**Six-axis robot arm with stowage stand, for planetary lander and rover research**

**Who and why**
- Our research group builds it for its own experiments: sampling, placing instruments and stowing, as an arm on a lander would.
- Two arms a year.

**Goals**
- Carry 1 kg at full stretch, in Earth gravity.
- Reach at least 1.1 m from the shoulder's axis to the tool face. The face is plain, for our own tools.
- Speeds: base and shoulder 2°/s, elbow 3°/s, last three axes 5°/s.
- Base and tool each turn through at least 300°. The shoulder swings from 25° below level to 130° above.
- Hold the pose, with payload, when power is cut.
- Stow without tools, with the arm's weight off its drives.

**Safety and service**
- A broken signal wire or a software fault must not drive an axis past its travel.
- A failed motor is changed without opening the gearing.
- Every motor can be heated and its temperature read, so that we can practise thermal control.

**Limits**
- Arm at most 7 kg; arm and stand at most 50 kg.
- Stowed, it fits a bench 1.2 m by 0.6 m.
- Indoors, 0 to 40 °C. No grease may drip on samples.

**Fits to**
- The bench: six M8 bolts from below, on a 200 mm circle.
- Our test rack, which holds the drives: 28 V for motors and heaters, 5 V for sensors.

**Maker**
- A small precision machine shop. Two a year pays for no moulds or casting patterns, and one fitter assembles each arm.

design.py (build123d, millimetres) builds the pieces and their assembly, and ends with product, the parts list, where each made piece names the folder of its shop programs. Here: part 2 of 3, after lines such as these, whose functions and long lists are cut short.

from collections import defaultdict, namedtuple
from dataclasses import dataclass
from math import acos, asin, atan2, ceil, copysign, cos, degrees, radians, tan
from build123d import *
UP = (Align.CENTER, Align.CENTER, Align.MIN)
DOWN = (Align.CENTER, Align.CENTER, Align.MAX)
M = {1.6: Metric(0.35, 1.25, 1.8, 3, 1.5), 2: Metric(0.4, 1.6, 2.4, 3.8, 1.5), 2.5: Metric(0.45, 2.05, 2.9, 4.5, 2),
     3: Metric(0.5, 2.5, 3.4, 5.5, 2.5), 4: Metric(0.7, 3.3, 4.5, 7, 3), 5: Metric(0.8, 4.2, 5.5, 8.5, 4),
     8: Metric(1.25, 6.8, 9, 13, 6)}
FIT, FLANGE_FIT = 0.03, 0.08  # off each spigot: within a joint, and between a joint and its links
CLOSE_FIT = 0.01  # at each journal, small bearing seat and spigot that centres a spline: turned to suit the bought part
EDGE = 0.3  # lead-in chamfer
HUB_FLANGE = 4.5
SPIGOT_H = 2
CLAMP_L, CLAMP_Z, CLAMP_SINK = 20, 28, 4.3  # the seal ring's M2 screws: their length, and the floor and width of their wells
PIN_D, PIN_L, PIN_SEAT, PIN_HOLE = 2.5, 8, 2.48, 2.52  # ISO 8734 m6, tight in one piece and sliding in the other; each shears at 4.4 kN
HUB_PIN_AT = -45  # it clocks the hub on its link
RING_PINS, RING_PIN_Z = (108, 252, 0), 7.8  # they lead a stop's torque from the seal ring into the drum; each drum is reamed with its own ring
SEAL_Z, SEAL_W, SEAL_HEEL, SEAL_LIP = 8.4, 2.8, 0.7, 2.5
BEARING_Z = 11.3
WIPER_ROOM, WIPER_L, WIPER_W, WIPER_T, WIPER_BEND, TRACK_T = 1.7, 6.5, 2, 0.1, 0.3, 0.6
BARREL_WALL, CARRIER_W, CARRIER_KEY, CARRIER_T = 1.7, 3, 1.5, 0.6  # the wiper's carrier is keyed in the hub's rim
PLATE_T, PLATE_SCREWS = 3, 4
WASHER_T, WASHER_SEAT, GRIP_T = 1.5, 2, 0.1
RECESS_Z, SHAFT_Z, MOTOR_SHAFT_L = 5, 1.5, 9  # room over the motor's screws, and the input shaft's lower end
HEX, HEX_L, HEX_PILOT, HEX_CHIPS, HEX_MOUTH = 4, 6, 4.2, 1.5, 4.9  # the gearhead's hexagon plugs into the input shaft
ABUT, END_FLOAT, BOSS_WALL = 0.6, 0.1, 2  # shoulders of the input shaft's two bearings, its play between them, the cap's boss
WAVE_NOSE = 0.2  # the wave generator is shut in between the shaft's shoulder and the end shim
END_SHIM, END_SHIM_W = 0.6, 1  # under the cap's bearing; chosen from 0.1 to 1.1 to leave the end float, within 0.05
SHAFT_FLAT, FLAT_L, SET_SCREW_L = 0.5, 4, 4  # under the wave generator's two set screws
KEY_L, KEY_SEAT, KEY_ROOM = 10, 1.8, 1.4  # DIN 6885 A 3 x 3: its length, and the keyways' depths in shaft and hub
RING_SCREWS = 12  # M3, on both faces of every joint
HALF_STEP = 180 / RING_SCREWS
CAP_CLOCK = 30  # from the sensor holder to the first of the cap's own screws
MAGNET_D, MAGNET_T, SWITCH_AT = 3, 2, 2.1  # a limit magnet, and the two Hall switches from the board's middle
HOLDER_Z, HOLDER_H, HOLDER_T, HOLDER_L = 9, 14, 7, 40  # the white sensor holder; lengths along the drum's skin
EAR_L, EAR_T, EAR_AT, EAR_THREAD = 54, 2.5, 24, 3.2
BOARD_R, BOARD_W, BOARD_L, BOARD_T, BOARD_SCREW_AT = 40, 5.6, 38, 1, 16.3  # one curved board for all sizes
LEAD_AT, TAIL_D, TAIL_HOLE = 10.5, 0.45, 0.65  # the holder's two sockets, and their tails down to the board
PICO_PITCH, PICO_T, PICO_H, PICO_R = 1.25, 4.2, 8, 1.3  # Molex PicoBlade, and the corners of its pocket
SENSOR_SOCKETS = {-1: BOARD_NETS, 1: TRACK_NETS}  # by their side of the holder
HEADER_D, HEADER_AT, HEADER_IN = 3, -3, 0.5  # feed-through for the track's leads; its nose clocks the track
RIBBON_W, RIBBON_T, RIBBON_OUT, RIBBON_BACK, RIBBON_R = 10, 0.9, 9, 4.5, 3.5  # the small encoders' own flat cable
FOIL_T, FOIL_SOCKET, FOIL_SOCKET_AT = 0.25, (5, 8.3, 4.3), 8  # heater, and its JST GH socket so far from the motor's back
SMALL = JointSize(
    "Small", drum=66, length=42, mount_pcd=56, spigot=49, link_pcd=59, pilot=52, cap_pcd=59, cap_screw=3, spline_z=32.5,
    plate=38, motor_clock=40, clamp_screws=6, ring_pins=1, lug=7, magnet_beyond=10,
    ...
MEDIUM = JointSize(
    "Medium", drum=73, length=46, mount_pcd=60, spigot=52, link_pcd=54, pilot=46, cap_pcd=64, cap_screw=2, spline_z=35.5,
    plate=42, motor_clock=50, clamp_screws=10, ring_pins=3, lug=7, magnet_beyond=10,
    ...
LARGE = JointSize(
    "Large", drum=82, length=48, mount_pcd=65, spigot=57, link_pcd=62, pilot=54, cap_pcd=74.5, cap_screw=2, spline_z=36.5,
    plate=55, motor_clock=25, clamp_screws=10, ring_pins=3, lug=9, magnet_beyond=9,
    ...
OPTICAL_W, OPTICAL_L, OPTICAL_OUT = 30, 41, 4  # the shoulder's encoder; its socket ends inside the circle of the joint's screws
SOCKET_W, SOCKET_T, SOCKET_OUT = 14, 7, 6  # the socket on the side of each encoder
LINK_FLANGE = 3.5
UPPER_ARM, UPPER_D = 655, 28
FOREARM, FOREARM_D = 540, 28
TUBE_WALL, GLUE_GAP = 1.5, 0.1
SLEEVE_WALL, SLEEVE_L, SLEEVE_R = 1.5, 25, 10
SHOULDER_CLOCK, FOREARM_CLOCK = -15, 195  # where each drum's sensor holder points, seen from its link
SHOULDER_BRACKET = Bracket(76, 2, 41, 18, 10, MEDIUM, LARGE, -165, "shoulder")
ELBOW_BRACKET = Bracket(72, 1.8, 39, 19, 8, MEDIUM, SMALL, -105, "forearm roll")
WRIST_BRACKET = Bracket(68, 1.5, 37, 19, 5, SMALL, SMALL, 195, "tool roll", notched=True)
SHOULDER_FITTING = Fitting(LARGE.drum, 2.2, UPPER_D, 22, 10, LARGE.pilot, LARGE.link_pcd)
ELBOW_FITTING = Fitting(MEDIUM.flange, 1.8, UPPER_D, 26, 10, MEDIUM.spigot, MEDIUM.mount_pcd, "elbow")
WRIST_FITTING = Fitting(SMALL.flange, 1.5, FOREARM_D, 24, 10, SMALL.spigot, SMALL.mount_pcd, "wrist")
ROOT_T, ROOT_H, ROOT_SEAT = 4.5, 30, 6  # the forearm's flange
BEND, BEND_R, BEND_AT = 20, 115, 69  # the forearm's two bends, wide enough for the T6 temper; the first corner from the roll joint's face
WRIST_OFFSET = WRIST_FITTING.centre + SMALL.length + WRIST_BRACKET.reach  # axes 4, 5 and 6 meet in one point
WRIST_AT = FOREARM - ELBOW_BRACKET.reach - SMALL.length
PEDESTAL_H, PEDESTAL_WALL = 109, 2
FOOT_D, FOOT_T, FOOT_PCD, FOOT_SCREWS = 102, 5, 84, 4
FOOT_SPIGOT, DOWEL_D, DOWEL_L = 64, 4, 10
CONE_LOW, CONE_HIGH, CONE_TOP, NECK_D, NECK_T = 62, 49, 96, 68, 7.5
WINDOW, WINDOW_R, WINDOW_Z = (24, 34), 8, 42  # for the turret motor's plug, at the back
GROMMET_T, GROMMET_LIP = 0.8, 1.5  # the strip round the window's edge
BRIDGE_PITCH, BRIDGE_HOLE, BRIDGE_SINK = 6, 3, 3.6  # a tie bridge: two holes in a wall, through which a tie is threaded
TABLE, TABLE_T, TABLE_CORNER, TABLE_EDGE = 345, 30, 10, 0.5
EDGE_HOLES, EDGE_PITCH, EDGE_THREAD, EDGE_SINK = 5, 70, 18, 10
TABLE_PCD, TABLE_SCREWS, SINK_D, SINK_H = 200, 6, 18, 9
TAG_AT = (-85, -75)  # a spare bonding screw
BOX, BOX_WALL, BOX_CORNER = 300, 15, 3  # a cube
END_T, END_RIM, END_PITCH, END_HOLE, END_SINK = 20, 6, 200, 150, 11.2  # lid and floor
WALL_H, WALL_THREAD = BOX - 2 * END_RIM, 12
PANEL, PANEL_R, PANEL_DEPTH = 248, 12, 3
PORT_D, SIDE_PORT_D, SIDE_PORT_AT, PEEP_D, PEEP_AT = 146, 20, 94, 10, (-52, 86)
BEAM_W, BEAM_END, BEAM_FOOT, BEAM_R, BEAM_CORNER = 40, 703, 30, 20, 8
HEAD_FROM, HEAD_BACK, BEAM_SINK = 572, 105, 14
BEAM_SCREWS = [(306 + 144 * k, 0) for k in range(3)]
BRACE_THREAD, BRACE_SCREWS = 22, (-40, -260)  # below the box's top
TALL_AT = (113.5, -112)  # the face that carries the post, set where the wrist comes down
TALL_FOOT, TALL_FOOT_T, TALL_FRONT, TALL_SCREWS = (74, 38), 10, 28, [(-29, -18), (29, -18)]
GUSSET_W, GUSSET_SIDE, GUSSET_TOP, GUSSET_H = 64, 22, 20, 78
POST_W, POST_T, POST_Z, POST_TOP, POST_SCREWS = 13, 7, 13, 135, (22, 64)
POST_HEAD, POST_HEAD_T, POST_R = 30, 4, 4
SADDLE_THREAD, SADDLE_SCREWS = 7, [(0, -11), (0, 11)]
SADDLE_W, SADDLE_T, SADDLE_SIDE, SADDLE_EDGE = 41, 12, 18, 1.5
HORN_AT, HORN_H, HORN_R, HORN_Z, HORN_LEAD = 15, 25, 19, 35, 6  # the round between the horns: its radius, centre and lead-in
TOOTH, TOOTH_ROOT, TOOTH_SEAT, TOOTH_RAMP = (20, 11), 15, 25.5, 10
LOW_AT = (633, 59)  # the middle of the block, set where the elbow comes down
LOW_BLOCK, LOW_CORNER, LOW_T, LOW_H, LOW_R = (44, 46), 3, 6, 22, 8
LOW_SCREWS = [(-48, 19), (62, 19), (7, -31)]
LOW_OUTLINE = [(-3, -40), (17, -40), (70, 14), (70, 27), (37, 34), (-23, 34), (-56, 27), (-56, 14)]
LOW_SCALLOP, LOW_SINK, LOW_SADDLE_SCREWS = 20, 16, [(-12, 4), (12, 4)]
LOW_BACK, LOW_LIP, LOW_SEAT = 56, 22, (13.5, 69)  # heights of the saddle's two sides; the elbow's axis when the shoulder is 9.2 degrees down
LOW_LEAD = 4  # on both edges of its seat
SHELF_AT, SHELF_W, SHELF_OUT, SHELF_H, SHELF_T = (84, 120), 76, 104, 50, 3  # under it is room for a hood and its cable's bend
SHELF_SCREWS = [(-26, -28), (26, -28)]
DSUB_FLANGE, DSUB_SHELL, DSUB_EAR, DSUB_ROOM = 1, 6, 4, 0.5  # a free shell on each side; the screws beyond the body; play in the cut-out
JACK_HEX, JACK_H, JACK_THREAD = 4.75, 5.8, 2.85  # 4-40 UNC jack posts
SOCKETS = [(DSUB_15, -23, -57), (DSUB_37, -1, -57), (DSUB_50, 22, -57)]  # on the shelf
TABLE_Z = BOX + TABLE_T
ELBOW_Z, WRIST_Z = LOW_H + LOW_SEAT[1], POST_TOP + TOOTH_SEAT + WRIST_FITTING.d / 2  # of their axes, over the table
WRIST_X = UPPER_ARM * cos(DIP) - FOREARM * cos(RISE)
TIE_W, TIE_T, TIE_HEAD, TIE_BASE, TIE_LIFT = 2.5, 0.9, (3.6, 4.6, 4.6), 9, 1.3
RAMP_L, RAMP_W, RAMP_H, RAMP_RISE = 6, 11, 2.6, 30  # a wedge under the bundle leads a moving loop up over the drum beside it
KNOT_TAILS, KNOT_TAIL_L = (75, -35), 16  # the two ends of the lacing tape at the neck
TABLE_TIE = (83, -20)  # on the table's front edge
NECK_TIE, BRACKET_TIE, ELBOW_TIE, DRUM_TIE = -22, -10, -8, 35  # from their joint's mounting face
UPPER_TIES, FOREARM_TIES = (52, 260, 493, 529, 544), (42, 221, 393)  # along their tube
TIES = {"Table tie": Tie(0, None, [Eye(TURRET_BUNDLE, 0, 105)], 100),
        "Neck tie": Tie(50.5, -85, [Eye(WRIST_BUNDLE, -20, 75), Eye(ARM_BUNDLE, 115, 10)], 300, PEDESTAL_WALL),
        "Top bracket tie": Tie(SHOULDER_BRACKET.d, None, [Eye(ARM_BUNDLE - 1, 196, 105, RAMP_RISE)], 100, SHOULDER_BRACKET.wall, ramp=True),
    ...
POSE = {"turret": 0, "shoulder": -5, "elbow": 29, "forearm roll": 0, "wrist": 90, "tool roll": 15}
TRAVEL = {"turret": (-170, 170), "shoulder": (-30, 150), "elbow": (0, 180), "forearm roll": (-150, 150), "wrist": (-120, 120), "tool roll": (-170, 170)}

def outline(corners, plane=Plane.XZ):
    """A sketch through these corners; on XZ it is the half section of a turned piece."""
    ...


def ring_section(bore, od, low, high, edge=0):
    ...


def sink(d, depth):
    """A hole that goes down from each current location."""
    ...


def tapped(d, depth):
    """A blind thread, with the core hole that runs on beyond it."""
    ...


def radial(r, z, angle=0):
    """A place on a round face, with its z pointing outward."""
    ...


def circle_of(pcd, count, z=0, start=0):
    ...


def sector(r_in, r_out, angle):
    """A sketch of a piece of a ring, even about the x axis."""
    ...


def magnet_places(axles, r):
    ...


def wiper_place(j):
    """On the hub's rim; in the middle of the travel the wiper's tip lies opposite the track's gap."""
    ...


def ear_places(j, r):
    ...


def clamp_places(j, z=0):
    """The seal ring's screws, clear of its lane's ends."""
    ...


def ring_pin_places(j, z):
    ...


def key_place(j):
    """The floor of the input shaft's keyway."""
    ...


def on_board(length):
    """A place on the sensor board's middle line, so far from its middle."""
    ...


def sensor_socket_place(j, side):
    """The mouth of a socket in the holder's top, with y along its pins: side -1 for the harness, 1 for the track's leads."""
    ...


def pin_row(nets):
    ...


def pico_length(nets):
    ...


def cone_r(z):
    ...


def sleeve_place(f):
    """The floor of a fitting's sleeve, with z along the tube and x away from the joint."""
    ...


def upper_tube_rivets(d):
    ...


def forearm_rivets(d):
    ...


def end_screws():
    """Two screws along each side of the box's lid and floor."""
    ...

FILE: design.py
def wall_threads():
    return [radial(WALL_H / 2, -BOX_WALL / 2, edge) * Pos(0, side * END_PITCH / 2) for edge in (90, -90) for side in (-1, 1)]


def shelf_threads():
    return [Pos(SHELF_AT[0] + x, SHELF_AT[1] - BOX / 2 + y, -PANEL_DEPTH) for x, y in SHELF_SCREWS]


def make_box_wall(front):
    """The outer face is z = 0, and y is up. The side walls stand between the front and the back."""
    with BuildPart() as wall:
        Box(BOX if front else BOX - 2 * BOX_WALL, WALL_H, BOX_WALL, align=DOWN)
        if front:
            chamfer(wall.edges().filter_by(Axis.Y).group_by(Axis.Z)[-1], BOX_CORNER)
            with BuildSketch():
                RectangleRounded(PANEL, PANEL, PANEL_R)
            extrude(amount=-PANEL_DEPTH, mode=Mode.SUBTRACT)
            with GridLocations(2 * SIDE_PORT_AT, 2 * SIDE_PORT_AT, 2, 2):
                Hole(SIDE_PORT_D / 2)
            with Locations(PEEP_AT):
                Hole(PEEP_D / 2)
            with Locations(*shelf_threads()):
                Hole(5 / 2)
        else:
            with Locations(*[(0, BOX / 2 + z) for z in BRACE_SCREWS]):
                Hole(M[8].clear / 2)
        Hole(PORT_D / 2)
        with Locations(*wall_threads()):
            tapped(5, WALL_THREAD)
    return wall.part


def make_cradle_foot():
    """The tall cradle's foot; the post lies against y = 0."""
    gusset = [(-GUSSET_W / 2, 0), (GUSSET_W / 2, 0), (GUSSET_W / 2, GUSSET_SIDE), (GUSSET_TOP / 2, GUSSET_H), (-GUSSET_TOP / 2, GUSSET_H), (-GUSSET_W / 2, GUSSET_SIDE)]
    with BuildPart() as foot:
        with Locations((0, -TALL_FRONT)):
            Box(*TALL_FOOT, TALL_FOOT_T, align=(Align.CENTER, Align.MIN, Align.MIN))
        extrude(outline(gusset), amount=TALL_FOOT[1] - TALL_FRONT, dir=(0, 1, 0))
        with Locations((0, 0, TALL_FOOT_T)), Locations(*TALL_SCREWS):
            CounterBoreHole(M[5].clear / 2, 10 / 2, TALL_FOOT_T / 2)
        with Locations(Plane.XZ), Locations(*[(0, z) for z in POST_SCREWS]):
            Hole(M[4].clear / 2)
    return foot.part


def make_cradle_post():
    with BuildPart() as post:
        with BuildSketch(Plane.YZ) as side:
            with Locations((0, POST_TOP)):
                Rectangle(POST_T, POST_TOP - POST_Z, align=(Align.CENTER, Align.MAX))
                Rectangle(POST_HEAD, POST_HEAD_T, align=(Align.CENTER, Align.MAX))
            fillet(side.vertices().sort_by_distance((0, POST_TOP - POST_HEAD_T, 0))[:2], POST_R)
        extrude(amount=POST_W / 2, both=True)
        with Locations(Plane.XZ), Locations(*[(0, z) for z in POST_SCREWS]):
            Hole(4 / 2)
        with Locations((0, 0, POST_TOP)), Locations(*SADDLE_SCREWS):
            sink(M[3].clear, POST_HEAD_T)
    return post.part


def make_wrist_saddle():
    """The stowed wrist fitting lies in the hollow of its tooth; the two horns stand clear under the wrist's motor."""
    half, front, (root, tip) = SADDLE_W / 2, Plane.XZ.offset(POST_HEAD / 2), TOOTH
    funnel = [(0, 0), (HORN_R + HORN_LEAD, 0), (HORN_R, HORN_LEAD), (HORN_R, SADDLE_T), (HORN_R - 0.5, SADDLE_T),
              (HORN_R - 0.5 - TOOTH_RAMP, SADDLE_T + TOOTH_RAMP), (0, SADDLE_T + TOOTH_RAMP)]
    middle = Vector(0, -POST_HEAD / 2, HORN_Z)
    with BuildPart() as saddle:
        with BuildSketch(front):
            Polygon((-half, 0), (half, 0), (half, SADDLE_SIDE), (HORN_AT, HORN_H), (-HORN_AT, HORN_H), (-half, SADDLE_SIDE), align=None)
        extrude(amount=-SADDLE_T)
        chamfer(saddle.edges().filter_by(Axis.Z).group_by(Axis.Y)[0], SADDLE_EDGE)
        with BuildSketch(front.offset(-SADDLE_T)):
            Polygon((-root / 2, 0), (root / 2, 0), (root / 2, TOOTH_ROOT), (tip / 2, TOOTH_SEAT + 2), (-tip / 2, TOOTH_SEAT + 2), (-root / 2, TOOTH_ROOT), align=None)
            with Locations((WRIST_X - TALL_AT[0], WRIST_Z - POST_TOP)):
                Circle(WRIST_FITTING.d / 2, mode=Mode.SUBTRACT)
        extrude(amount=SADDLE_T - POST_HEAD)
        revolve(outline(funnel, Plane(middle)), Axis(middle, (0, 1, 0)), mode=Mode.SUBTRACT)
        with Locations(Rot(180, 0, 0)), Locations(*SADDLE_SCREWS):
            tapped(3, SADDLE_THREAD)
    return saddle.part


def make_cradle_base():
    """The low cradle's three-cornered base, flaring up into a block."""
    with BuildPart() as base:
        Box(4 * LOW_BLOCK[0], 4 * LOW_BLOCK[1], LOW_T, align=UP)
        with BuildSketch():
            RectangleRounded(*LOW_BLOCK, LOW_CORNER)
        extrude(amount=LOW_H)
        fillet(base.faces().filter_by(Plane.XY).sort_by(Axis.Z)[1].inner_wires()[0].edges(), LOW_R)
        extrude(outline(LOW_OUTLINE, Plane.XY), amount=LOW_H, dir=(0, 0, 1), mode=Mode.INTERSECT)
        with Locations((*LOW_SCREWS[2], LOW_H)):
            sink(LOW_SCALLOP, LOW_H - LOW_T)
        with Locations(*LOW_SCREWS):
            Hole(M[5].clear / 2)
        with Locations(Rot(0, 180, 0)), Locations(*LOW_SADDLE_SCREWS):
            CounterBoreHole(M[4].clear / 2, 8 / 2, LOW_SINK)
    return base.part


def make_elbow_saddle():
    """Takes the elbow's drum against its high side."""
    half = LOW_BLOCK[0] / 2
    with BuildPart() as saddle:
        with BuildSketch():
            RectangleRounded(*LOW_BLOCK, LOW_CORNER)
            with Locations(LOW_SCREWS[2]):
                Circle(LOW_SCALLOP / 2, mode=Mode.SUBTRACT)
        extrude(amount=LOW_BACK)
        with BuildSketch(Plane.XZ):
            add(outline([(-half, 0), (half, 0), (half, LOW_LIP), (0, LOW_BACK), (-half, LOW_BACK, EDGE)], Plane.XY))
            with Locations(LOW_SEAT):
                Circle(MEDIUM.drum / 2, mode=Mode.SUBTRACT)
        extrude(amount=LOW_BLOCK[1], both=True, mode=Mode.INTERSECT)
        with Locations(*[Pos(LOW_SEAT[0], 0) * radial(LOW_BLOCK[1] / 2, LOW_SEAT[1], side) for side in (-90, 90)]):
            Cone(MEDIUM.drum / 2 - 1, MEDIUM.drum / 2 + LOW_LEAD, LOW_LEAD + 1, rotation=(0, 0, 180), align=DOWN, mode=Mode.SUBTRACT)
        with Locations(Rot(0, 180, 0)), Locations(*LOW_SADDLE_SCREWS):
            tapped(4, 12)
    return saddle.part


def socket_screws():
    return [(x, y + side * (size.face[1] / 2 + DSUB_EAR)) for size, x, y in SOCKETS for side in (-1, 1)]


def make_socket_shelf():  # its top is z = 0, its leg lies against the box at y = 0
    with BuildPart() as shelf:
        with BuildSketch(Plane.YZ) as side:
            Polygon((0, 0), (-SHELF_OUT, 0), (-SHELF_OUT, -SHELF_T), (-SHELF_T, -SHELF_T), (-SHELF_T, -SHELF_H), (0, -SHELF_H), align=None)
            fillet(side.vertices().sort_by_distance((-SHELF_T, -SHELF_T, 0))[0], SHELF_T)
            fillet(side.vertices().sort_by_distance((0, 0, 0))[0], 2 * SHELF_T)
        extrude(amount=SHELF_W / 2, both=True)
        with BuildSketch():
            for socket, x, y in SOCKETS:
                with Locations((x, y)):
                    RectangleRounded(socket.face[0] + DSUB_ROOM, socket.face[1] + DSUB_ROOM, 1)
            with Locations(*socket_screws()):
                Circle(3 / 2)
        extrude(amount=-SHELF_T, mode=Mode.SUBTRACT)
        with Locations(Plane.XZ), Locations(*SHELF_SCREWS):
            Hole(M[5].clear / 2, SHELF_T)
    return shelf.part


# ================================================================ bought parts
def make_screw(d, length):  # ISO 4762
    with BuildPart() as screw:
        revolve(outline([(0, -length), (d / 2, -length, 0.12 * d), (d / 2, 0), (M[d].head / 2, 0), (M[d].head / 2, d, 0.1 * d), (0, d)]), Axis.Z)
        with BuildSketch(Plane.XY.offset(d)):
            RegularPolygon(M[d].key / 2, 6, major_radius=False)
        extrude(amount=-0.55 * d, mode=Mode.SUBTRACT)
    return screw.part


def make_countersunk_screw(d, length):  # ISO 10642
    with BuildPart() as screw:
        revolve(outline([(0, -length), (d / 2, -length, 0.12 * d), (d / 2, -0.62 * d), (1.12 * d, 0), (0, 0)]), Axis.Z)
        with BuildSketch():
            RegularPolygon(0.3 * d, 6, major_radius=False)
        extrude(amount=-0.4 * d, mode=Mode.SUBTRACT)
    return screw.part


def make_ring(bore, od, t):  # washers
    with BuildPart() as ring:
        revolve(outline(ring_section(bore, od, 0, t)), Axis.Z)
    return ring.part


def make_seal(j):  # a U, 0.08 tight in its ring and shut in by the outer race; its spring, which presses the lip on, is inside
    r, seat = j.land / 2, j.room / 2 + 0.04
    with BuildPart() as seal:
        revolve(outline([(r + 0.3, 0), (seat, 0, 0.2), (seat, SEAL_W), (seat - 0.4, SEAL_W), (seat - 0.4, SEAL_HEEL), (r + 0.6, SEAL_HEEL), (r + 0.4, SEAL_LIP),
                         (r + 0.2, SEAL_LIP), (r, SEAL_LIP - 0.6)]), Axis.Z)
    return seal.part


def make_position_track(j):  # the drum's wall centres it, and the feed-through's nose enters its notch
    with BuildPart() as track:
        with BuildSketch():
            Circle(j.room / 2 - 0.05)
            Circle(j.bearing.bore / 2 - 1, mode=Mode.SUBTRACT)
            with Locations((j.room / 2, 0)):
                Rectangle(2 * HEADER_IN + 0.1, 2.2, mode=Mode.SUBTRACT)
        extrude(amount=TRACK_T)
    return track.part


def header_length(j):
    return (j.drum - j.room) / 2 + HEADER_IN + 0.5


def make_feed_through(j):  # its pins lie on the track's three tabs
    return make_pin(HEADER_D - 0.1, header_length(j))


def make_pin(d, length):  # dowels, magnets and the feed-through
    with BuildPart() as pin:
        Cylinder(d / 2, length, align=UP)
        chamfer(pin.edges().filter_by(GeomType.CIRCLE), min(d, length) / 10)
    return pin.part


def make_set_screw(d, length):  # ISO 4026
    with BuildPart() as screw:
        revolve(outline([(0, -length), (d / 2, -length, 0.12 * d), (d / 2, 0), (0, 0)]), Axis.Z)
        with BuildSketch():
            RegularPolygon(d / 4, 6, major_radius=False)
        extrude(amount=-0.4 * d, mode=Mode.SUBTRACT)
    return screw.part


def make_rivet():  # ISO 15977, 2.4 x 6, as set
    grip = SLEEVE_WALL + TUBE_WALL + 0.05
    with BuildPart() as rivet:
        revolve(outline([(0, 0.3), (0.8, 0.3), (0.8, 1), (1.6, 0.8), (2.5, 0.35), (2.5, 0), (1.2, 0), (1.2, -grip), (1.75, -grip - 0.15),
                         (1.75, -grip - 1.2), (1.2, -grip - 2.4), (0, -grip - 3)]), Axis.Z)
    return rivet.part


def make_inner_ring(b):
    third = (b.od - b.bore) / 3
    with BuildPart() as ring:
        revolve(outline(ring_section(b.bore, b.bore + third, 0, b.width, 0.2)), Axis.Z)
        revolve(outline(ring_section(b.bore + 0.6 * third, b.od, 0.2 * b.width - 0.02, 0.8 * b.width + 0.02)), Axis.Z, mode=Mode.SUBTRACT)  # raceway
    return ring.part


def make_outer_ring(b):
    """With its balls and cage as one band."""
    third = (b.od - b.bore) / 3
    with BuildPart() as ring:
        revolve(outline(ring_section(b.od - third, b.od, 0, b.width, 0.2)), Axis.Z)
        revolve(outline(ring_section(b.bore + 0.6 * third + 0.04, b.od - third, 0.2 * b.width, 0.8 * b.width)), Axis.Z)
    return ring.part


def make_circular_spline(g):
    with BuildPart() as ring:
        Cylinder((g.od - CLOSE_FIT) / 2, g.width, align=UP)  # h6
        chamfer(ring.edges().filter_by(GeomType.CIRCLE), 0.01 * g.od)
        Hole(0.501 * g.pitch_d)  # the fine teeth are drawn as smooth faces
        with PolarLocations(g.pcd / 2, g.holes):
            Hole(3.5 / 2)
    return ring.part


def make_flexspline(g):
    r, t, low, boss = 0.4965 * g.pitch_d, 0.012 * g.pitch_d, -g.cup, g.boss / 2
    with BuildPart() as cup:
        revolve(outline([(g.bore / 2, low), (boss, low), (boss, low + t / 2), (r - 4 * t, low + t / 2), (r - t / 2, low + 4 * t), (r - t / 2, -t), (r, 0),
                         (r, g.width), (r - 1.5 * t, g.width), (r - 1.5 * t, low + 4.5 * t), (r - 4.5 * t, low + 1.5 * t), (boss, low + 1.5 * t),
                         (boss, low + g.boss_t), (g.bore / 2, low + g.boss_t, EDGE)]), Axis.Z)
        with PolarLocations(g.boss_pcd / 2, g.boss_holes):
            Hole(3.5 / 2)
    return cup.part


def make_friction_shim(g):  # under the flexspline's boss, whose screws then hold 1.5 times the drive's peak torque
    with BuildPart() as shim:
        revolve(outline(ring_section(g.bore + 0.2, g.boss, 0, GRIP_T)), Axis.Z)
        with PolarLocations(g.boss_pcd / 2, g.boss_holes):
            Hole(3.5 / 2)
    return shim.part


def make_end_shim(g):
    return make_ring(g.shaft + 0.05, g.shaft + 2 * END_SHIM_W, END_SHIM)


def make_key(g):  # DIN 6885 A
    with BuildPart() as key:
        with BuildSketch():
            SlotOverall(KEY_L - 0.1, g.key - 0.01)
        extrude(amount=g.key)
    return key.part


def wave_screws(g, r):
    return [radial(r, 3 - g.hub_h, angle) for angle in (0, -90)]


def make_wave_generator(g):
    """Its hub points into the cup and drives the cam through an Oldham coupling, so that the cam centres itself in the splines."""
    with BuildPart() as plug:  # hub, coupling and cam are drawn as one
        Cylinder(0.475 * g.pitch_d, g.width - 0.3, align=UP)
        chamfer(plug.edges().sort_by(Axis.Z)[0], EDGE)
        revolve(outline(ring_section(0.76 * g.pitch_d, 0.88 * g.pitch_d, g.width - 1.5, g.width)), Axis.Z, mode=Mode.SUBTRACT)  # between the races
        Cylinder(g.hub / 2, g.hub_h, rotation=(0, 0, 135), align=DOWN)
        Cylinder(g.hub / 2 + 2, 3, align=DOWN)
        Cylinder(g.shaft / 2 + ABUT, g.width + WAVE_NOSE, align=UP)
        Hole(g.shaft / 2)
        if g.key:
            Box(g.key, g.shaft / 2 + KEY_ROOM, 2 * g.hub_h, align=(Align.CENTER, Align.MIN, Align.CENTER), mode=Mode.SUBTRACT)
        with Locations(*wave_screws(g, g.hub / 2)):
            sink(3, g.hub / 2 - 1.6)
    return plug.part


def make_gearmotor(m):
    """Planetary gearhead, brushed motor and magnetic detent; its face is z = 0."""
    with BuildPart() as case:
        Cylinder((m.pilot - FIT) / 2, SPIGOT_H, align=UP)
        Cylinder(m.d / 2, m.gearhead + m.can, align=DOWN)
        revolve(outline(ring_section(m.d - 0.6, m.d, -m.gearhead - 0.5, -m.gearhead)), Axis.Z, mode=Mode.SUBTRACT)
        with Locations((0, 0, -m.gearhead - m.can)):
            Cylinder(m.detent_d / 2, m.detent, align=DOWN)
        with PolarLocations(m.pcd / 2, m.screws):
            sink(m.screw, m.screw_l - PLATE_T + 1)
        Hole(m.shaft / 2 + 0.01, 8)
    return case.part


def make_gearmotor_shaft(m):
    r = (m.shaft - 0.02) / 2
    with BuildPart() as shaft:
        revolve(outline([(0, -7.95), (r, -7.95), (r, MOTOR_SHAFT_L, r - HEX / 2 + EDGE), (0, MOTOR_SHAFT_L)]), Axis.Z)
        with BuildSketch(Plane.XY.offset(MOTOR_SHAFT_L)):
            Circle(m.shaft)
            RegularPolygon((HEX - FIT) / 2, 6, major_radius=False, mode=Mode.SUBTRACT)
        extrude(amount=-HEX_L, mode=Mode.SUBTRACT)
    return shaft.part


def socket_reach(m):
    """From a motor's axis to the mouth of the socket that serves motor and encoder."""
    return OPTICAL_L - OPTICAL_W / 2 + OPTICAL_OUT if m is LARGE.motor else m.d / 2 + SOCKET_OUT


def make_encoder(m):
    with BuildPart() as encoder:
        with BuildSketch():
            Circle(min(m.d, OPTICAL_W) / 2)
            if m is LARGE.motor:
                Rectangle(OPTICAL_L - OPTICAL_W / 2, OPTICAL_W, align=(Align.MIN, Align.CENTER))
        extrude(amount=-m.encoder)
        chamfer(encoder.edges().group_by(Axis.Z)[0], 1)
        revolve(outline(ring_section(0.25 * m.d, 0.55 * m.d, -m.encoder, 0.6 - m.encoder)), Axis.Z, mode=Mode.SUBTRACT)
        with Locations((0, 0, -m.encoder / 2)):
            Box(socket_reach(m), SOCKET_W, SOCKET_T - 0.4, align=(Align.MIN, Align.CENTER, Align.CENTER))
    return encoder.part


def make_ribbon(m):
    """A small encoder's flat cable, folded in a loop beside the motor."""
    r, back = m.d / 2, -m.encoder - RIBBON_BACK
    with BuildPart() as ribbon:
        with BuildSketch(Plane.YZ):
            with BuildLine():
                FilletPolyline((-r, m.can / 2), (-r - RIBBON_OUT / 2, m.can / 2), (-r - RIBBON_OUT, 0), (-r - RIBBON_OUT, back),
                               (2.5 - r, back), (2.5 - r, -m.encoder), radius=RIBBON_R)
            trace(line_width=RIBBON_T)
        extrude(amount=RIBBON_W / 2, both=True)
    return ribbon.part


def make_heater(m):  # foil with a platinum sensor round the gearhead; its tail runs back along the motor
    with BuildPart() as foil:
        extrude(Pos(0, 0, -6) * sector(m.d / 2 + 0.02, m.d / 2 + FOIL_T, 170), amount=m.gearhead - 8, dir=(0, 0, -1))
        extrude(Pos(0, 0, -6) * sector(m.d / 2 + 0.02, m.d / 2 + FOIL_T, 30), amount=m.gearhead + m.can - 10, dir=(0, 0, -1))
        with Locations((m.d / 2 + 0.05, 0, FOIL_SOCKET_AT - m.gearhead - m.can)):
            Box(*FOIL_SOCKET, align=(Align.MIN, Align.CENTER, Align.CENTER))
    return foil.part


def make_wiper_carrier():  # insulates the wiper; it stands in the hub's notch and reaches out clear over the lock ring
    side = [(-BARREL_WALL, -CARRIER_KEY), (-0.6, -CARRIER_KEY), (-0.6, 0.1), (WIPER_W + EDGE, 0.1), (WIPER_W + EDGE, CARRIER_T), (-BARREL_WALL, CARRIER_T)]
    with BuildPart() as carrier:
        extrude(outline(side), amount=(CARRIER_W - FIT) / 2, both=True)
    return carrier.part


def make_wiper():  # a leaf that bridges the resistive and the collector track; drawn a little into them
    foot, top, tip = CARRIER_W / 2, CARRIER_T + WIPER_T, WIPER_ROOM - TRACK_T + WIPER_BEND
    side = [(-foot, CARRIER_T), (foot, CARRIER_T), (WIPER_L, tip - WIPER_T), (WIPER_L, tip), (foot, top), (-foot, top)]
    with BuildPart() as wiper:
        extrude(outline(side, Plane.YZ), amount=WIPER_W, dir=(1, 0, 0))
    return wiper.part


def make_sensor_socket(nets):  # its mouth is z = 0; its tails are soldered into the board on the bench
    with BuildPart() as socket:
        Box(PICO_T - FIT, pico_length(nets), PICO_H, align=DOWN)
        with pin_row(nets):
            Cylinder(TAIL_D / 2, HOLDER_H + BOARD_T + 0.5, align=DOWN)
    return socket.part


def make_grommet():  # a U-strip laid round the edge of the pedestal's window
    def wall(more):
        low, high = cone_r(FOOT_T), cone_r(CONE_TOP)
        return outline([(low - PEDESTAL_WALL - more, FOOT_T), (low + more, FOOT_T), (high + more, CONE_TOP), (high - PEDESTAL_WALL - more, CONE_TOP)])

    def window(more):
        with BuildSketch(Plane.XZ, mode=Mode.PRIVATE) as sketch, Locations((0, WINDOW_Z)):
            RectangleRounded(WINDOW[0] + 2 * more, WINDOW[1] + 2 * more, WINDOW_R + more)
        return sketch.sketch

    with BuildPart() as edge:
        revolve(wall(0.02), Axis.Z)
        extrude(window(0), amount=-CONE_LOW, mode=Mode.SUBTRACT)
    with BuildPart() as strip:
        revolve(wall(GROMMET_T), Axis.Z)
        extrude(window(GROMMET_LIP), amount=-CONE_LOW, mode=Mode.INTERSECT)
        extrude(window(-GROMMET_T), amount=-CONE_LOW, mode=Mode.SUBTRACT)
        add(edge.part, mode=Mode.SUBTRACT)
    return strip.part


def make_base_socket(size):  # its body passes through the shelf: the harness is screwed on above, the rack's cable below
    width, length = size.face
    with BuildPart() as socket:
        with BuildSketch():
            RectangleRounded(width, length + 2 * DSUB_EAR + 7, 1)
            with GridLocations(0, length + 2 * DSUB_EAR, 1, 2):
                Circle(M[3].clear / 2, mode=Mode.SUBTRACT)
        extrude(amount=DSUB_FLANGE)
        with BuildSketch():
            RectangleRounded(width, length, 1)
        extrude(amount=-SHELF_T - DSUB_FLANGE)
        for face in (Plane.XY.offset(DSUB_FLANGE), Plane(Pos(0, 0, -SHELF_T - DSUB_FLANGE) * Rot(180, 0, 0))):
            with BuildSketch(face) as shell:
                Trapezoid(size.shell[1] + 1, size.shell[0], 80, rotation=90)
                fillet(shell.vertices(), 2.5)
            extrude(amount=DSUB_SHELL)
            with BuildSketch(face), GridLocations(0, size.posts, 1, 2):
                RegularPolygon(JACK_HEX / 2, 6, major_radius=False)
                Circle(JACK_THREAD / 2, mode=Mode.SUBTRACT)
            extrude(amount=JACK_H)
    return socket.part


def eye_height(tie, eye):
    """From the skin to the middle of a bundle."""
    if tie.ramp:
        return RAMP_H + (eye.d / 2 + TIE_T) / cos(radians(RAMP_RISE))
    return eye.d / 2 + (0 if eye.slope == 90 else TIE_LIFT)


def eye_place(tie, eye):
    """The middle of a bundle in a tie, with z along the bundle."""
    return Rot(0, 0, eye.angle) * Pos(tie.d / 2 + eye_height(tie, eye), 0) * Rot(eye.slope - 90, eye.rise, 0)


def bridge_place(tie, eye):
    """The skin under a bundle, with z outward and x along the bundle."""
    return Rot(0, 0, eye.angle) * Rot(eye.slope - 90, 0, 0) * radial(tie.d / 2, 0)


def taut_round(circles, more):
    """A sketch of what a taut band encloses; circles: (middle, radius), counter-clockwise."""
    pairs = list(zip(circles, circles[1:] + circles[:1]))
    with BuildSketch(mode=Mode.PRIVATE) as sketch:
        if len(circles) == 1:
            Circle(circles[0][1] + more)
        else:
            leaves = [degrees(atan2((b - a).Y, (b - a).X) - acos((ra - rb) / (b - a).length)) for (a, ra), (b, rb) in pairs]
            with BuildLine():
                arcs = [CenterArc(middle, r + more, leaves[k - 1], (leaves[k] - leaves[k - 1]) % 360) for k, (middle, r) in enumerate(circles)]
                for k, arc in enumerate(arcs):
                    Line(arcs[k - 1] @ 1, arc @ 0)
            make_face()
    return sketch.sketch

def make_tie(tie):
    """As drawn tight: round its carrier, or without a head angle on a bridge or a base. A bundle at a slant lies in a turn of its own."""
    circles = [(Vector(), tie.d / 2), *[(eye_place(tie, eye).position, eye.d / 2) for eye in tie.eyes if eye.slope == 90][::-1]]
    with BuildPart() as band:
        if not tie.d:  # bonded to a flat face
            Box(TIE_T, TIE_BASE, TIE_BASE, align=(Align.MIN, Align.CENTER, Align.CENTER))
        elif tie.head is not None:
            extrude(taut_round(circles, TIE_T) - taut_round(circles, 0), amount=TIE_W / 2, both=True)
            with PolarLocations(tie.d / 2 + 0.1, 1, tie.head):
                if tie.wall:  # knotted
                    Box(TIE_W, 1.5 * TIE_W, 1.5 * TIE_W, align=(Align.MIN, Align.CENTER, Align.CENTER))
                    with Locations(*[Pos(TIE_T, 0) * Rot(angle, 0, -20) for angle in KNOT_TAILS]):
                        Box(TIE_T, KNOT_TAIL_L, TIE_W, align=(Align.MIN, Align.MIN, Align.CENTER))
                else:
                    Box(*TIE_HEAD, align=(Align.MIN, Align.CENTER, Align.CENTER))
        for eye in (eye for eye in tie.eyes if eye.slope != 90):
            if tie.wall:  # the turn goes on through the wall, and round the bridge
                with Locations(bridge_place(tie, eye) * Pos(0, 0, -tie.wall - TIE_T / 2)):
                    with Locations((0, 0, -TIE_T)):
                        Box(TIE_W, BRIDGE_PITCH + TIE_T, TIE_T, align=UP)
                    with GridLocations(0, BRIDGE_PITCH, 1, 2):
                        Box(TIE_W, TIE_T, tie.wall + eye_height(tie, eye), align=UP)
            with Locations(eye_place(tie, eye)):
                Cylinder(eye.d / 2 + TIE_T, TIE_W)
                Cylinder(eye.d / 2, 2 * TIE_BASE if tie.wall else TIE_W, mode=Mode.SUBTRACT)
    return band.part


def make_tie_ramp():  # the tie's two legs pass through it and keep it on its bridge
    half, rise = RAMP_L / 2, RAMP_L / 2 * tan(radians(RAMP_RISE))
    with BuildPart() as ramp:
        extrude(outline([(-half, 0), (half, 0), (half, RAMP_H - rise), (-half, RAMP_H + rise, EDGE)]), amount=RAMP_W / 2, both=True)
        with GridLocations(0, BRIDGE_PITCH, 1, 2):
            Hole(BRIDGE_HOLE / 2)
    return ramp.part


# ================================================================ the chain of frames, from the table to the tool
FLIP = Rot(180, 0, 0)


def bracket_on(face, b):
    """A bracket's frame on a joint's output face, and the next joint's frame on the bracket."""
    middle = face * Pos(0, 0, b.reach)
    return middle, middle * radial(b.reach, 0)


TOP = Pos(0, 0, TABLE_Z)
SHELF = Pos(SHELF_AT[0], PANEL_DEPTH - BOX / 2, SHELF_AT[1])
AXIS_1 = TOP * Pos(0, 0, PEDESTAL_H)
FACE_1 = AXIS_1 * Pos(0, 0, MEDIUM.length) * Rot(0, 0, 90 + POSE["turret"])
SHOULDER, AXIS_2 = bracket_on(FACE_1, SHOULDER_BRACKET)
FACE_2 = AXIS_2 * Pos(0, 0, LARGE.length) * Rot(0, 0, -90 - POSE["shoulder"])
UPPER_TUBE = FACE_2 * sleeve_place(SHOULDER_FITTING)
UPPER_END = FACE_2 * Pos(UPPER_ARM, 0, SHOULDER_FITTING.centre - ELBOW_FITTING.centre) * Rot(0, 0, 180)
AXIS_3 = UPPER_END * FLIP
FACE_3 = AXIS_3 * Pos(0, 0, MEDIUM.length) * Rot(0, 0, -POSE["elbow"])
ELBOW, AXIS_4 = bracket_on(FACE_3, ELBOW_BRACKET)
FACE_4 = AXIS_4 * Pos(0, 0, SMALL.length) * Rot(0, 0, 90 + POSE["forearm roll"])
FOREARM_TIP = FACE_4 * radial(WRIST_OFFSET - WRIST_FITTING.centre, WRIST_AT)
AXIS_5 = FOREARM_TIP * FLIP
FACE_5 = AXIS_5 * Pos(0, 0, SMALL.length) * Rot(0, 0, 180 + POSE["wrist"])
WRIST, AXIS_6 = bracket_on(FACE_5, WRIST_BRACKET)
FACE_6 = AXIS_6 * Pos(0, 0, SMALL.length) * Rot(0, 0, POSE["tool roll"])

# sense: 1 if the joint counts about its own z; clock: of the drum on its link; socket: the way the encoder's socket points; ribbon: how its loop is turned
Axle = namedtuple("Axle", "name size on moves base face sense clock socket peak speed ribbon", defaults=[0])
AXLES = [Axle("turret", MEDIUM, "stand", "turret", AXIS_1, FACE_1, 1, SHOULDER_BRACKET.clock, 90, peak=54, speed=2),
         Axle("shoulder", LARGE, "turret", "upper arm", AXIS_2, FACE_2, -1, SHOULDER_CLOCK, 160, peak=92, speed=2),
         Axle("elbow", MEDIUM, "upper arm", "elbow", AXIS_3, FACE_3, -1, ELBOW_BRACKET.clock, -20, peak=54, speed=3),
         Axle("forearm roll", SMALL, "elbow", "forearm", AXIS_4, FACE_4, 1, FOREARM_CLOCK, 170, peak=20, speed=5, ribbon=180),
         Axle("wrist", SMALL, "forearm", "wrist", AXIS_5, FACE_5, 1, WRIST_BRACKET.clock, -100, peak=20, speed=5),
         Axle("tool roll", SMALL, "wrist", "tool", AXIS_6, FACE_6, 1, -165, 180, peak=20, speed=5)]


def axle(name):
    return next(a for a in AXLES if a.name == name)


def at(frame, x=0, y=0, z=0):
    """A point of a frame, in the product's coordinates."""
    return [round(v, 3) for v in (frame * Pos(x, y, z)).position]


def way(frame, x=0, y=0, z=0):
    """A direction of a frame, in the product's coordinates."""
    return [round(v, 6) for v in (frame * Pos(x, y, z)).position - frame.position]


def drum_frame(a):
    return a.face * Pos(0, 0, -a.size.length) * Rot(0, 0, a.clock)


def hub_clock(a):
    """The hub is pinned on so that its lug lies midway between the seal ring's in the middle of the travel."""
    middle = drum_frame(a) * Rot(0, 0, a.sense * (sum(TRAVEL[a.name]) / 2 - POSE[a.name]) - HALF_STEP)
    x, y, _ = way(a.base.inverse() * middle, x=1)
    return 2 * HALF_STEP * round(degrees(atan2(y, x)) / (2 * HALF_STEP))


def hub_frame(a):
    return a.base * Rot(0, 0, hub_clock(a))


def encoder_frame(a):
    return a.base * Pos(0, 0, a.size.encoder_z) * Rot(0, 0, a.socket)


# ================================================================ where each copy sits, and the order in which it gets there
PLACES, BODIES = defaultdict(list), defaultdict(list)
JOINS, ORDER, COUPLES, DRIVES, TOOL_SCREWS, WIRED = [], [], [], [], [], {}


def fit(piece, body, frame, places=(Location(),)):
    """Notes copies of a piece on a body, and gives their names."""
    names = [f"{piece}-{len(PLACES[piece]) + k + 1}" for k in range(len(places))]
    PLACES[piece] += [frame * place for place in places]
    BODIES[body] += names
    return names


def put(names, frame, side=1, travel=60):
    """A step that brings copies in along a frame's z."""
    return {"put": names, "from": way(frame, z=side), "travel": travel}


def put_each(names, travel=20, outward=0):
    """A step for each copy, along its own z; with outward it is first brought in from the side, along its own x."""
    frames = [PLACES[piece][int(number) - 1] for piece, number in (name.rsplit("-", 1) for name in names)]
    return [{"put": [name], "path": [way(frame, z=travel), way(frame, x=outward), way(frame, z=150)]} if outward else put([name], frame, travel=travel)
            for name, frame in zip(names, frames)]


def group(name, *steps):
    """What is built aside first."""
    ORDER.append({"group": name, "steps": list(steps)})
    return ["@" + name]


def join(first, second, how):
    JOINS.append([*first, *second, how])


def build_joint(a):
    """One joint, built and run in on the bench."""
    j, g, m, hub_at, drum_at = a.size, a.size.gear, a.size.motor, hub_frame(a), drum_frame(a)
    fixed, turning, rotor = a.on, a.moves, a.name + " rotor"

    def sized(piece, body, frame, z=0):
        return fit(f"{j.name} {piece}", body, frame * Pos(0, 0, z))

    def bearing(kind, inner, outer, z):
        return put(sized(kind + " inner ring", inner, hub_at, z) + sized(kind + " outer ring", outer, hub_at, z), hub_at)

    # gearmotor on its plate: it plugs in and out from behind, at any angle of its shaft, while the joint stays shut
    motor_at = hub_at * Rot(0, 0, j.motor_clock)
    case, shaft = sized("gearmotor", fixed, motor_at, -SPIGOT_H), sized("gearmotor shaft", rotor, hub_at, -SPIGOT_H)
    encoder = sized("encoder", fixed, encoder_frame(a)) + (sized("ribbon", fixed, encoder_frame(a) * Rot(0, 0, a.ribbon)) if j is SMALL else [])
    heater_at = a.base * Rot(0, 0, a.socket)
    heater = sized("heater", fixed, heater_at, -SPIGOT_H)
    join(heater, case, "glue")
    motor = group(
        a.name + " motor", {"put": case + shaft + encoder},
        put(sized("motor plate", fixed, motor_at), hub_at),
        put(fit(f"Screw M{m.screw}x{m.screw_l}", fixed, motor_at, circle_of(m.pcd, m.screws, PLATE_T - SPIGOT_H)), hub_at),
        put(heater, heater_at * radial(0, 0)))

    # input shaft with the wave generator
    wave = sized("wave generator", rotor, hub_at, j.spline_z)
    spindle = group(
        a.name + " input", {"put": sized("input shaft", rotor, hub_at)},
        *put_each(fit("Key", rotor, hub_at * key_place(j)) if g.key else []), put(wave, hub_at),
        *put_each(fit("Set screw", rotor, hub_at * Pos(0, 0, j.spline_z), wave_screws(g, g.shaft / 2 - SHAFT_FLAT + SET_SCREW_L))))

    # seal and pins in their ring
    seal_ring, seal = fit(a.name.capitalize() + " seal ring", turning, drum_at), sized("seal", turning, drum_at, SEAL_Z)
    ring_pins = fit("Clocking pin", turning, drum_at, ring_pin_places(j, RING_PIN_Z))
    for pressed in seal + ring_pins:
        join([pressed], seal_ring, "press")
    sealing = group(a.name + " seal", {"put": seal_ring}, put(ring_pins, drum_at), put(seal, drum_at))

    # drum with its position track
    drum, track = sized("drum", turning, drum_at), sized("position track", turning, drum_at * Rot(0, 0, HEADER_AT), j.web_z - TRACK_T)
    header = sized("feed-through", turning, drum_at * radial(j.room / 2 - HEADER_IN, j.header_z, HEADER_AT))
    join(track, drum, "glue")
    join(header, drum, "glue")  # its three pins are also soldered to the track's tabs
    housing = group(a.name + " drum", {"put": drum}, put(track, drum_at, -1), *put_each(header))

    # limit switch board under its holder, and its sockets
    board_at = drum_at * Pos(j.board_x, 0, HOLDER_Z) * FLIP
    board = fit("Sensor board", turning, board_at)
    sockets = {side: fit(f"Sensor socket {len(nets)}", turning, drum_at * sensor_socket_place(j, side))[0] for side, nets in SENSOR_SOCKETS.items()}
    for socket in sockets.values():
        join([socket], board, "solder")
    sensors = group(
        a.name + " sensors", {"put": sized("sensor holder", turning, drum_at)}, put(board, board_at),
        put(fit("Screw M1.6x4", turning, board_at * Pos(0, 0, BOARD_T), [on_board(-BOARD_SCREW_AT), on_board(BOARD_SCREW_AT)]), board_at),
        *put_each(list(sockets.values())))

    # the stack on the hub
    hub = sized("hub", fixed, hub_at)
    hub_pin = fit("Clocking pin", fixed, hub_at, circle_of(j.mount_pcd, 1, HUB_FLANGE - PIN_L, HUB_PIN_AT))
    magnets = fit("Limit magnet", fixed, hub_at, magnet_places([a], j.flange / 2 - MAGNET_T))
    carrier, wiper = (fit(piece, fixed, hub_at * wiper_place(j)) for piece in ("Wiper carrier", "Wiper"))
    spline = sized("circular spline", turning, drum_at * Rot(0, 0, HALF_STEP), j.spline_z)
    join(hub_pin, hub, "press")
    for bonded in magnets + carrier:
        join([bonded], hub, "glue")
    steps = [
        {"put": hub}, put(hub_pin, hub_at, -1), *put_each(magnets), put(sealing, hub_at),
        bearing("bearing", fixed, turning, BEARING_Z), bearing("bearing", fixed, turning, BEARING_Z + j.bearing.width),
        put(sized("lock ring", fixed, hub_at, j.bearing_top), hub_at), put(sized("shim", turning, drum_at, j.bearing_top), hub_at),
        put(carrier + wiper, hub_at), bearing("input bearing", rotor, fixed, j.input_z),
        put(sized("friction shim", fixed, hub_at, j.floor_z), hub_at), put(sized("flexspline", fixed, hub_at, j.spline_z), hub_at),
        put(sized("cup washer", fixed, hub_at, j.boss_top), hub_at),
        put(fit("Flexspline screw", fixed, hub_at, circle_of(g.boss_pcd, g.boss_holes, j.boss_top + WASHER_T)), hub_at),
        put(housing, drum_at), put(fit("Seal ring screw", turning, drum_at, clamp_places(j, CLAMP_Z)), drum_at), put(spline, drum_at)]
    if not j.through_spline:
        steps.append(put(fit("Screw M3x10", turning, drum_at, circle_of(g.pcd, g.holes, j.spline_top, HALF_STEP)), drum_at))
    steps += [
        put(spindle, hub_at), put(sized("end shim", rotor, hub_at, j.boss_z - END_SHIM), hub_at),
        bearing("cap bearing", rotor, turning, j.boss_z), put(sized("cap", turning, drum_at), drum_at),
        put(fit("Screw M3x8" if j.cap_screw == 3 else "Screw M2x6", turning, drum_at, circle_of(j.cap_pcd, 2, j.length, CAP_CLOCK)), drum_at),
        put(sensors, drum_at * radial(0, 0)),
        *put_each(fit("Screw M2x5", turning, drum_at, ear_places(j, j.drum / 2 + EAR_T))),
        put(motor, hub_at, -1),
        put(fit("Screw M2.5x8", fixed, motor_at * FLIP, circle_of(j.plate_pcd, PLATE_SCREWS, SPIGOT_H)), hub_at, -1, travel=140)]

    # the flexspline is held and the circular spline is the output: one more than the set's ratio, the same way round
    COUPLES.append({"follows": rotor, "drive": a.name, "ratio": g.ratio + 1, "between": wave + spline, "unit": True})
    DRIVES.append({"joint": a.name, "by": case + shaft, "rated": g.rated, "peak": a.peak, "speed": a.speed,
                   "brake": True})  # a passive magnetic detent, which the motor overcomes and nothing releases
    WIRED[a.name] = {"encoder": encoder[0], "heater": heater[0], "sockets": sockets, "header": header[0], "drum": drum[0]}
    return group(a.name + " joint", *steps)


def mount_screws(a, piece="Screw M3x8", flange=LINK_FLANGE, skip=0):
    return fit(piece, a.on, a.base * FLIP, circle_of(a.size.mount_pcd, RING_SCREWS, flange)[skip:])


def link_screws(a, flange=LINK_FLANGE, skip=0):
    piece = "Screw M3x20" if a.size.through_spline else "Screw M3x12" if flange else "Screw M3x8"
    return fit(piece, a.moves, a.face, circle_of(a.size.link_pcd, RING_SCREWS, flange)[skip:])


def add_bracket(piece, frame, before, after, joint):
    """A bracket goes on a joint, and the next joint on the bracket; the screws come in through its opening."""
    screws = mount_screws(after, skip=1)
    ORDER.extend([put(fit(piece, before.moves, frame), frame),
                  {"put": link_screws(before, skip=1), "path": [way(frame, z=42), way(frame, x=-80, z=30)]},
                  {"put": joint, "path": [way(after.base, z=70), way(encoder_frame(after), x=-6), way(after.base, z=70)]}])
    for screw, place in zip(screws, circle_of(after.size.mount_pcd, RING_SCREWS)[1:]):  # each is led down beside the motor
        beside = copysign(after.size.motor.d / 2 + 4, -place.position.Y) + place.position.Y
        ORDER.append({"put": [screw], "path": [way(frame, x=-10), way(frame, x=-22, z=3), way(frame, y=beside * (place.position.X > 0), z=1), way(frame, z=80)]})


def add_tube(name, first, tube, last, frame, rivets, start=()):
    """A link: the tube is bonded into its two fittings in a jig, then riveted. start: the steps that first screw its fitting to a joint."""
    join(tube, first, "glue")
    join(tube, last, "glue")
    return group(name + " link", *(start or [{"put": first}]), put(tube, frame), put(last, frame), *put_each(fit("Rivet", name, frame, rivets)))


def build_stand():
    def stand(piece, frame, places=(Location(),)):
        return fit(piece, "stand", frame, places)

    def spots(points, z):
        return [Pos(x, y, z) for x, y in points]

    middle, lid, tall, low = Pos(0, 0, BOX / 2), Pos(0, 0, BOX), TOP * Pos(*TALL_AT), TOP * Pos(*LOW_AT)
    walls = [Rot(0, 0, 90 * k) * Rot(90, 0, 0) * Pos(0, 0, BOX / 2) for k in range(4)]
    post, shelf = tall * Pos(0, -POST_T / 2), SHELF
    behind, before, right = Rot(-90, 0, 0), Rot(90, 0, 0), Rot(0, 90, 0)
    box = group(
        "box", {"put": stand("Box end", FLIP)},
        *[put([wall], TOP) for wall in stand("Box front", middle, walls[::2]) + stand("Box side", middle, walls[1::2])],
        put(stand("Countersunk screw", FLIP, end_screws()), FLIP),
        put(stand("Brace", lid), right),
        put(stand("Screw M8x35", lid, [Pos(BOX / 2 - BOX_WALL, 0, z) * Rot(0, -90, 0) for z in BRACE_SCREWS]), right, -1),
        put(stand("Box end", lid), TOP), put(stand("Countersunk screw", lid, end_screws()), TOP))
    tall_cradle = group(
        "tall cradle", {"put": stand("Cradle post", post)}, put(stand("Wrist saddle", post * Pos(0, 0, POST_TOP)), TOP),
        put(stand("Screw M3x10", post * FLIP, spots(SADDLE_SCREWS, POST_HEAD_T - POST_TOP)), FLIP),
        put(stand("Cradle foot", tall), behind),
        put(stand("Screw M4x16", tall, [Pos(0, TALL_FOOT[1] - TALL_FRONT, z) * behind for z in POST_SCREWS]), behind))
    low_cradle = group(
        "low cradle", {"put": stand("Cradle base", low)}, put(stand("Elbow saddle", low * Pos(0, 0, LOW_H)), TOP),
        put(stand("Screw M4x16", low, [spot * FLIP for spot in spots(LOW_SADDLE_SCREWS, LOW_SINK)]), FLIP))
    table, dowel = stand("Table", TOP), stand("Dowel", TOP * Pos(0, FOOT_PCD / 2, 4 - DOWEL_L))
    join(dowel, table, "press")
    ORDER.extend([
        {"put": box}, put(table, TOP), put(stand("Screw M8x35", TOP, circle_of(TABLE_PCD, TABLE_SCREWS, -SINK_H)), TOP),
        put(stand("Beam", TOP), TOP), put(stand("Screw M8x35", TOP, spots(BEAM_SCREWS, -BEAM_SINK)), TOP),
        put(stand("Screw M8x45", TOP * radial(TABLE / 2 + BEAM_FOOT, -TABLE_T / 2), spots([(0, EDGE_PITCH), (0, 2 * EDGE_PITCH)], 0)), right),
        put(tall_cradle, TOP), put(stand("Screw M5x16", tall, spots(TALL_SCREWS, TALL_FOOT_T / 2)), TOP),
        put(low_cradle, TOP), put(stand("Washer", low, spots(LOW_SCREWS, LOW_T)), TOP), put(stand("Screw M5x16", low, spots(LOW_SCREWS, LOW_T + 1)), TOP),
        put(dowel, TOP), put(stand("Screw M3x8", TOP * Pos(*TAG_AT)), TOP),
        put(stand("Socket shelf", shelf), before), put(stand("Screw M5x16", shelf * before, spots(SHELF_SCREWS, SHELF_T)), before, travel=130),
        *[put(stand(f"Base socket {size.pins}", shelf * Pos(x, y)), TOP) for size, x, y in SOCKETS],
        put(stand("Screw M3x5", shelf, spots(socket_screws(), DSUB_FLANGE)), TOP)])


def build_arm():
    turret, shoulder, elbow, roll, wrist, tool = AXLES
    # the heads of the turret's screws stand under the neck, beside the cone: a ball-end driver reaches them, leaning out by 14 degrees
    pedestal, grommet = fit("Pedestal", "stand", TOP), fit("Grommet", "stand", TOP)
    base = group("pedestal", {"put": pedestal}, put(grommet, radial(0, 0, 90)), put(build_joint(turret), TOP, travel=110),
                 *put_each(mount_screws(turret, "Screw M3x12", NECK_T), travel=14, outward=50))
    ORDER.extend([put(base, TOP), *put_each(fit("Washer", "stand", TOP, circle_of(FOOT_PCD, FOOT_SCREWS, FOOT_T, 45)), outward=30),
                  *put_each(fit("Screw M5x16", "stand", TOP, circle_of(FOOT_PCD, FOOT_SCREWS, FOOT_T + 1, 45)), outward=30),
                  put(fit("Earth screw", "stand", TOP * Pos(0, -FOOT_PCD / 2, FOOT_T + 0.8)), TOP)])
    add_bracket("Shoulder bracket", SHOULDER, turret, shoulder, build_joint(shoulder))

    link = add_tube("upper arm", fit("Shoulder fitting", "upper arm", FACE_2), fit("Upper tube", "upper arm", UPPER_TUBE),
                    fit("Elbow fitting", "upper arm", UPPER_END), UPPER_TUBE, upper_tube_rivets(UPPER_D + 2 * SLEEVE_WALL))
    ORDER.extend([put(link, FACE_2), put(link_screws(shoulder), FACE_2), put(build_joint(elbow), AXIS_3, travel=110), put(mount_screws(elbow), AXIS_3, -1)])

    # the cranked tube will cover three of the flange's screws: the flange goes on its joint first, and the jig trues the wrist to that joint's axis
    flange = fit("Forearm flange", "forearm", FACE_4)
    root = [{"put": build_joint(roll)}, put(flange, FACE_4), put(link_screws(roll, ROOT_T), FACE_4)]
    link = add_tube("forearm", flange, fit("Forearm tube", "forearm", FACE_4),
                    fit("Wrist fitting", "forearm", FOREARM_TIP), FACE_4, forearm_rivets(FOREARM_D + 2 * SLEEVE_WALL), root)
    add_bracket("Elbow bracket", ELBOW, elbow, roll, link)
    ORDER.extend([put(build_joint(wrist), AXIS_5, travel=90), put(mount_screws(wrist), AXIS_5, -1)])
    add_bracket("Wrist bracket", WRIST, wrist, tool, build_joint(tool))
    for name, tie in TIES.items():
        if tie.ramp:
            ramp = fit("Tie ramp", "turret", shoulder.base * Pos(0, 0, BRACKET_TIE) * bridge_place(tie, *tie.eyes))
            join([name + "-1"], ramp, "tie")
            ORDER.extend(put_each(ramp))
    TOOL_SCREWS.extend(link_screws(tool, 0))
    ORDER.append(put(TOOL_SCREWS, FACE_6))


def add_ties():
    """They go on last, over the harnesses."""
    turret, shoulder, elbow, roll, wrist, tool = AXLES
    root, middle, tip = FOREARM_TIES
    forearm = [Pos(0, 0, root) * Rot(0, 0, 190), Pos(0, 0, BEND_AT) * Rot(0, BEND, 270) * Pos(0, 0, middle - BEND_AT), Pos(WRIST_OFFSET, 0, tip) * Rot(0, 0, 320)]
    for tie, body, carrier, frames in (
            ("Table tie", "stand", "Table-1", [TOP * Pos(TABLE_TIE[0], -TABLE / 2, TABLE_TIE[1]) * Rot(0, 0, -90)]),
            ("Neck tie", "stand", "Pedestal-1", [turret.base * Pos(0, 0, NECK_TIE)]),
            ("Top bracket tie", "turret", "Shoulder bracket-1", [shoulder.base * Pos(0, 0, BRACKET_TIE)]),
            ("Side bracket tie", "turret", "Shoulder bracket-1", [shoulder.base * Pos(0, 0, BRACKET_TIE)]),
            ("Upper tie", "upper arm", "Upper tube-1", [UPPER_TUBE * Pos(0, 0, z) for z in UPPER_TIES]),
            ("Elbow tie", "upper arm", "Elbow fitting-1", [elbow.base * Pos(0, 0, ELBOW_TIE)]),
            ("Motor tie", "elbow", "Small gearmotor-1", [roll.base * Pos(0, 0, SMALL.encoder_z + 2)]),
            ("Roll drum tie", "forearm", WIRED[roll.name]["drum"], [roll.base * Pos(0, 0, DRUM_TIE)]),
            ("Forearm tie", "forearm", "Forearm tube-1", [FACE_4 * place for place in forearm]),
            ("Wrist drum tie", "wrist", WIRED[wrist.name]["drum"], [drum_frame(wrist) * Pos(0, 0, DRUM_TIE)]),
            ("Tool drum tie", "tool", WIRED[tool.name]["drum"], [drum_frame(tool) * Pos(0, 0, DRUM_TIE)])):
        for name in fit(tie, body, Location(), frames):
            join([name], [carrier], "tie" if TIES[tie].d else "glue")
            ORDER.append({"put": [name], "in_place": "tied"})


# ================================================================ wiring
# The drives, fuses and the two-channel stop button are in the test rack, which is left out: the harnesses end at the three base sockets.
#   rail     source in the rack                                           load
#   28 V     motor supply, cut by the stop button                         six H-bridges, pulsed to 24 V
#            axes 1 to 3: limited to 0.5 A, 0.63 A fuse each              blocked, with the detent's pull: 118 N m at the shoulder, 66 at turret and elbow
#            axes 4 to 6: limited to 0.3 A, 0.4 A fuse each               blocked, with the detent's pull: 24 N m
#   28 V     heater supply, 1 A fuse                                      six switched foil heaters, 0.11 A each
#   5 V      sensor supply, 0.5 A limit, live while the arm is stopped    six encoders, 40 mA each; six sensor boards, under 10 mA each
#   on each axis             wires              driver or input                      harness
#   motor                    M+ M-              H-bridge                             axis 1: Turret; 2, 4: Arm; 3, 5, 6: Wrist
#   encoder                  VCC RTN A B        quadrature counter                   with its motor
#   heater and Pt1000        H+ H- T+ T-        switch and bridge input              with its motor
#   two limit switches       CW CCW +5V GND     the drive's two direction inhibits   axis 2, 3: Arm; 1, 4, 5, 6: Wrist
#   position track           POS +5V GND        12-bit converter, ratiometric        through the sensor board
# CW and CCW work like normally closed switches: the rack pulls each up to 5 V with 4k7, and lets the axis run that way round, as seen on
# the output face, only while the board sinks that current. A magnet frees one line, so the axis can be driven back; a broken CW or CCW
# wire bars its way, and a broken +5V or GND wire or a pulled plug bars both.
# The controller also ends the travel by the track, and stops the axis if POS lies within 25 mV of a rail; the hard stops lie behind both.
# The detent brakes are passive magnets and have no wires; before any friction in the gearing they hold 53, 23 and 8 N m by size.
MOTOR_NETS, ENCODER_NETS, HEATER_NETS = ("M+", "M-"), ("VCC", "RTN", "A", "B"), ("H+", "H-", "T+", "T-")
COLOURS = defaultdict(lambda: "white", {"M+": "red", "M-": "blue", "H+": "red", "H-": "blue", "+5V": "red", "GND": "black", "CW": "blue", "CCW": "violet"})
BRAID = "brown braid"  # a tan braid, with each motor pair twisted under it
SLEEVE = "white shrink"
LOOP_TUBE, LOOP_SLEEVE = "brown conduit 3", "white spiral"
SIGNAL_D = 1.8  # the thin-walled four-core cables of the encoders and heaters
# from a socket's mouth to where the free length starts
PLUG_OUT = {"D-sub 15": 34, "D-sub 37": 34, "D-sub 50": 34, "JST PH 6": 2.4, "JST GH 4": 3.5, "PicoBlade 3": 2.2, "PicoBlade 5": 2.2, "ring M4": 11}


def held(tie, number=1, eye=0):
    """Where a bundle passes one of the cable ties."""
    frame = PLACES[tie][number - 1] * eye_place(TIES[tie], TIES[tie].eyes[eye])
    return {"by": f"{tie}-{number}", "at": at(frame), "along": way(frame, z=1), "after": f"{tie}-{number}"}


def fork(point, along):
    return {"at": point, "along": along}


def lead(*via, cover=BRAID, slack=0):
    """A run from an end or hold to the next, led through points of the arm as it stands."""
    return {"via": via, "slack": slack, **({"cover": cover} if cover else {})}


def cut_to_length(runs, nodes):
    """Each run is as long as the fair curve through its points, give or take its slack."""
    def point(name):
        node = nodes[name]
        return Vector(node["at"]) + Vector(node.get("out", (0, 0, 0))) * PLUG_OUT.get(node.get("by"), 0)

    for run in runs:
        first, *points, last = run["via"]
        length = Edge.make_spline([point(first), *map(Vector, points), point(last)]).length + run.pop("slack")
        run["via"] = [first, ceil(length), *map(list, points), last]
    return runs


def sensor_plug(a, side=-1):
    """An end in one of a sensor holder's sockets; pin 1 lies toward the holder's middle."""
    frame = drum_frame(a) * sensor_socket_place(a.size, side)
    return {"on": WIRED[a.name]["sockets"][side], "by": f"PicoBlade {len(SENSOR_SOCKETS[side])}", "at": at(frame), "out": way(frame, z=1), "row": way(frame, y=side)}


def over_holder(a, side=-1):
    return at(drum_frame(a) * sensor_socket_place(a.size, side), z=8)
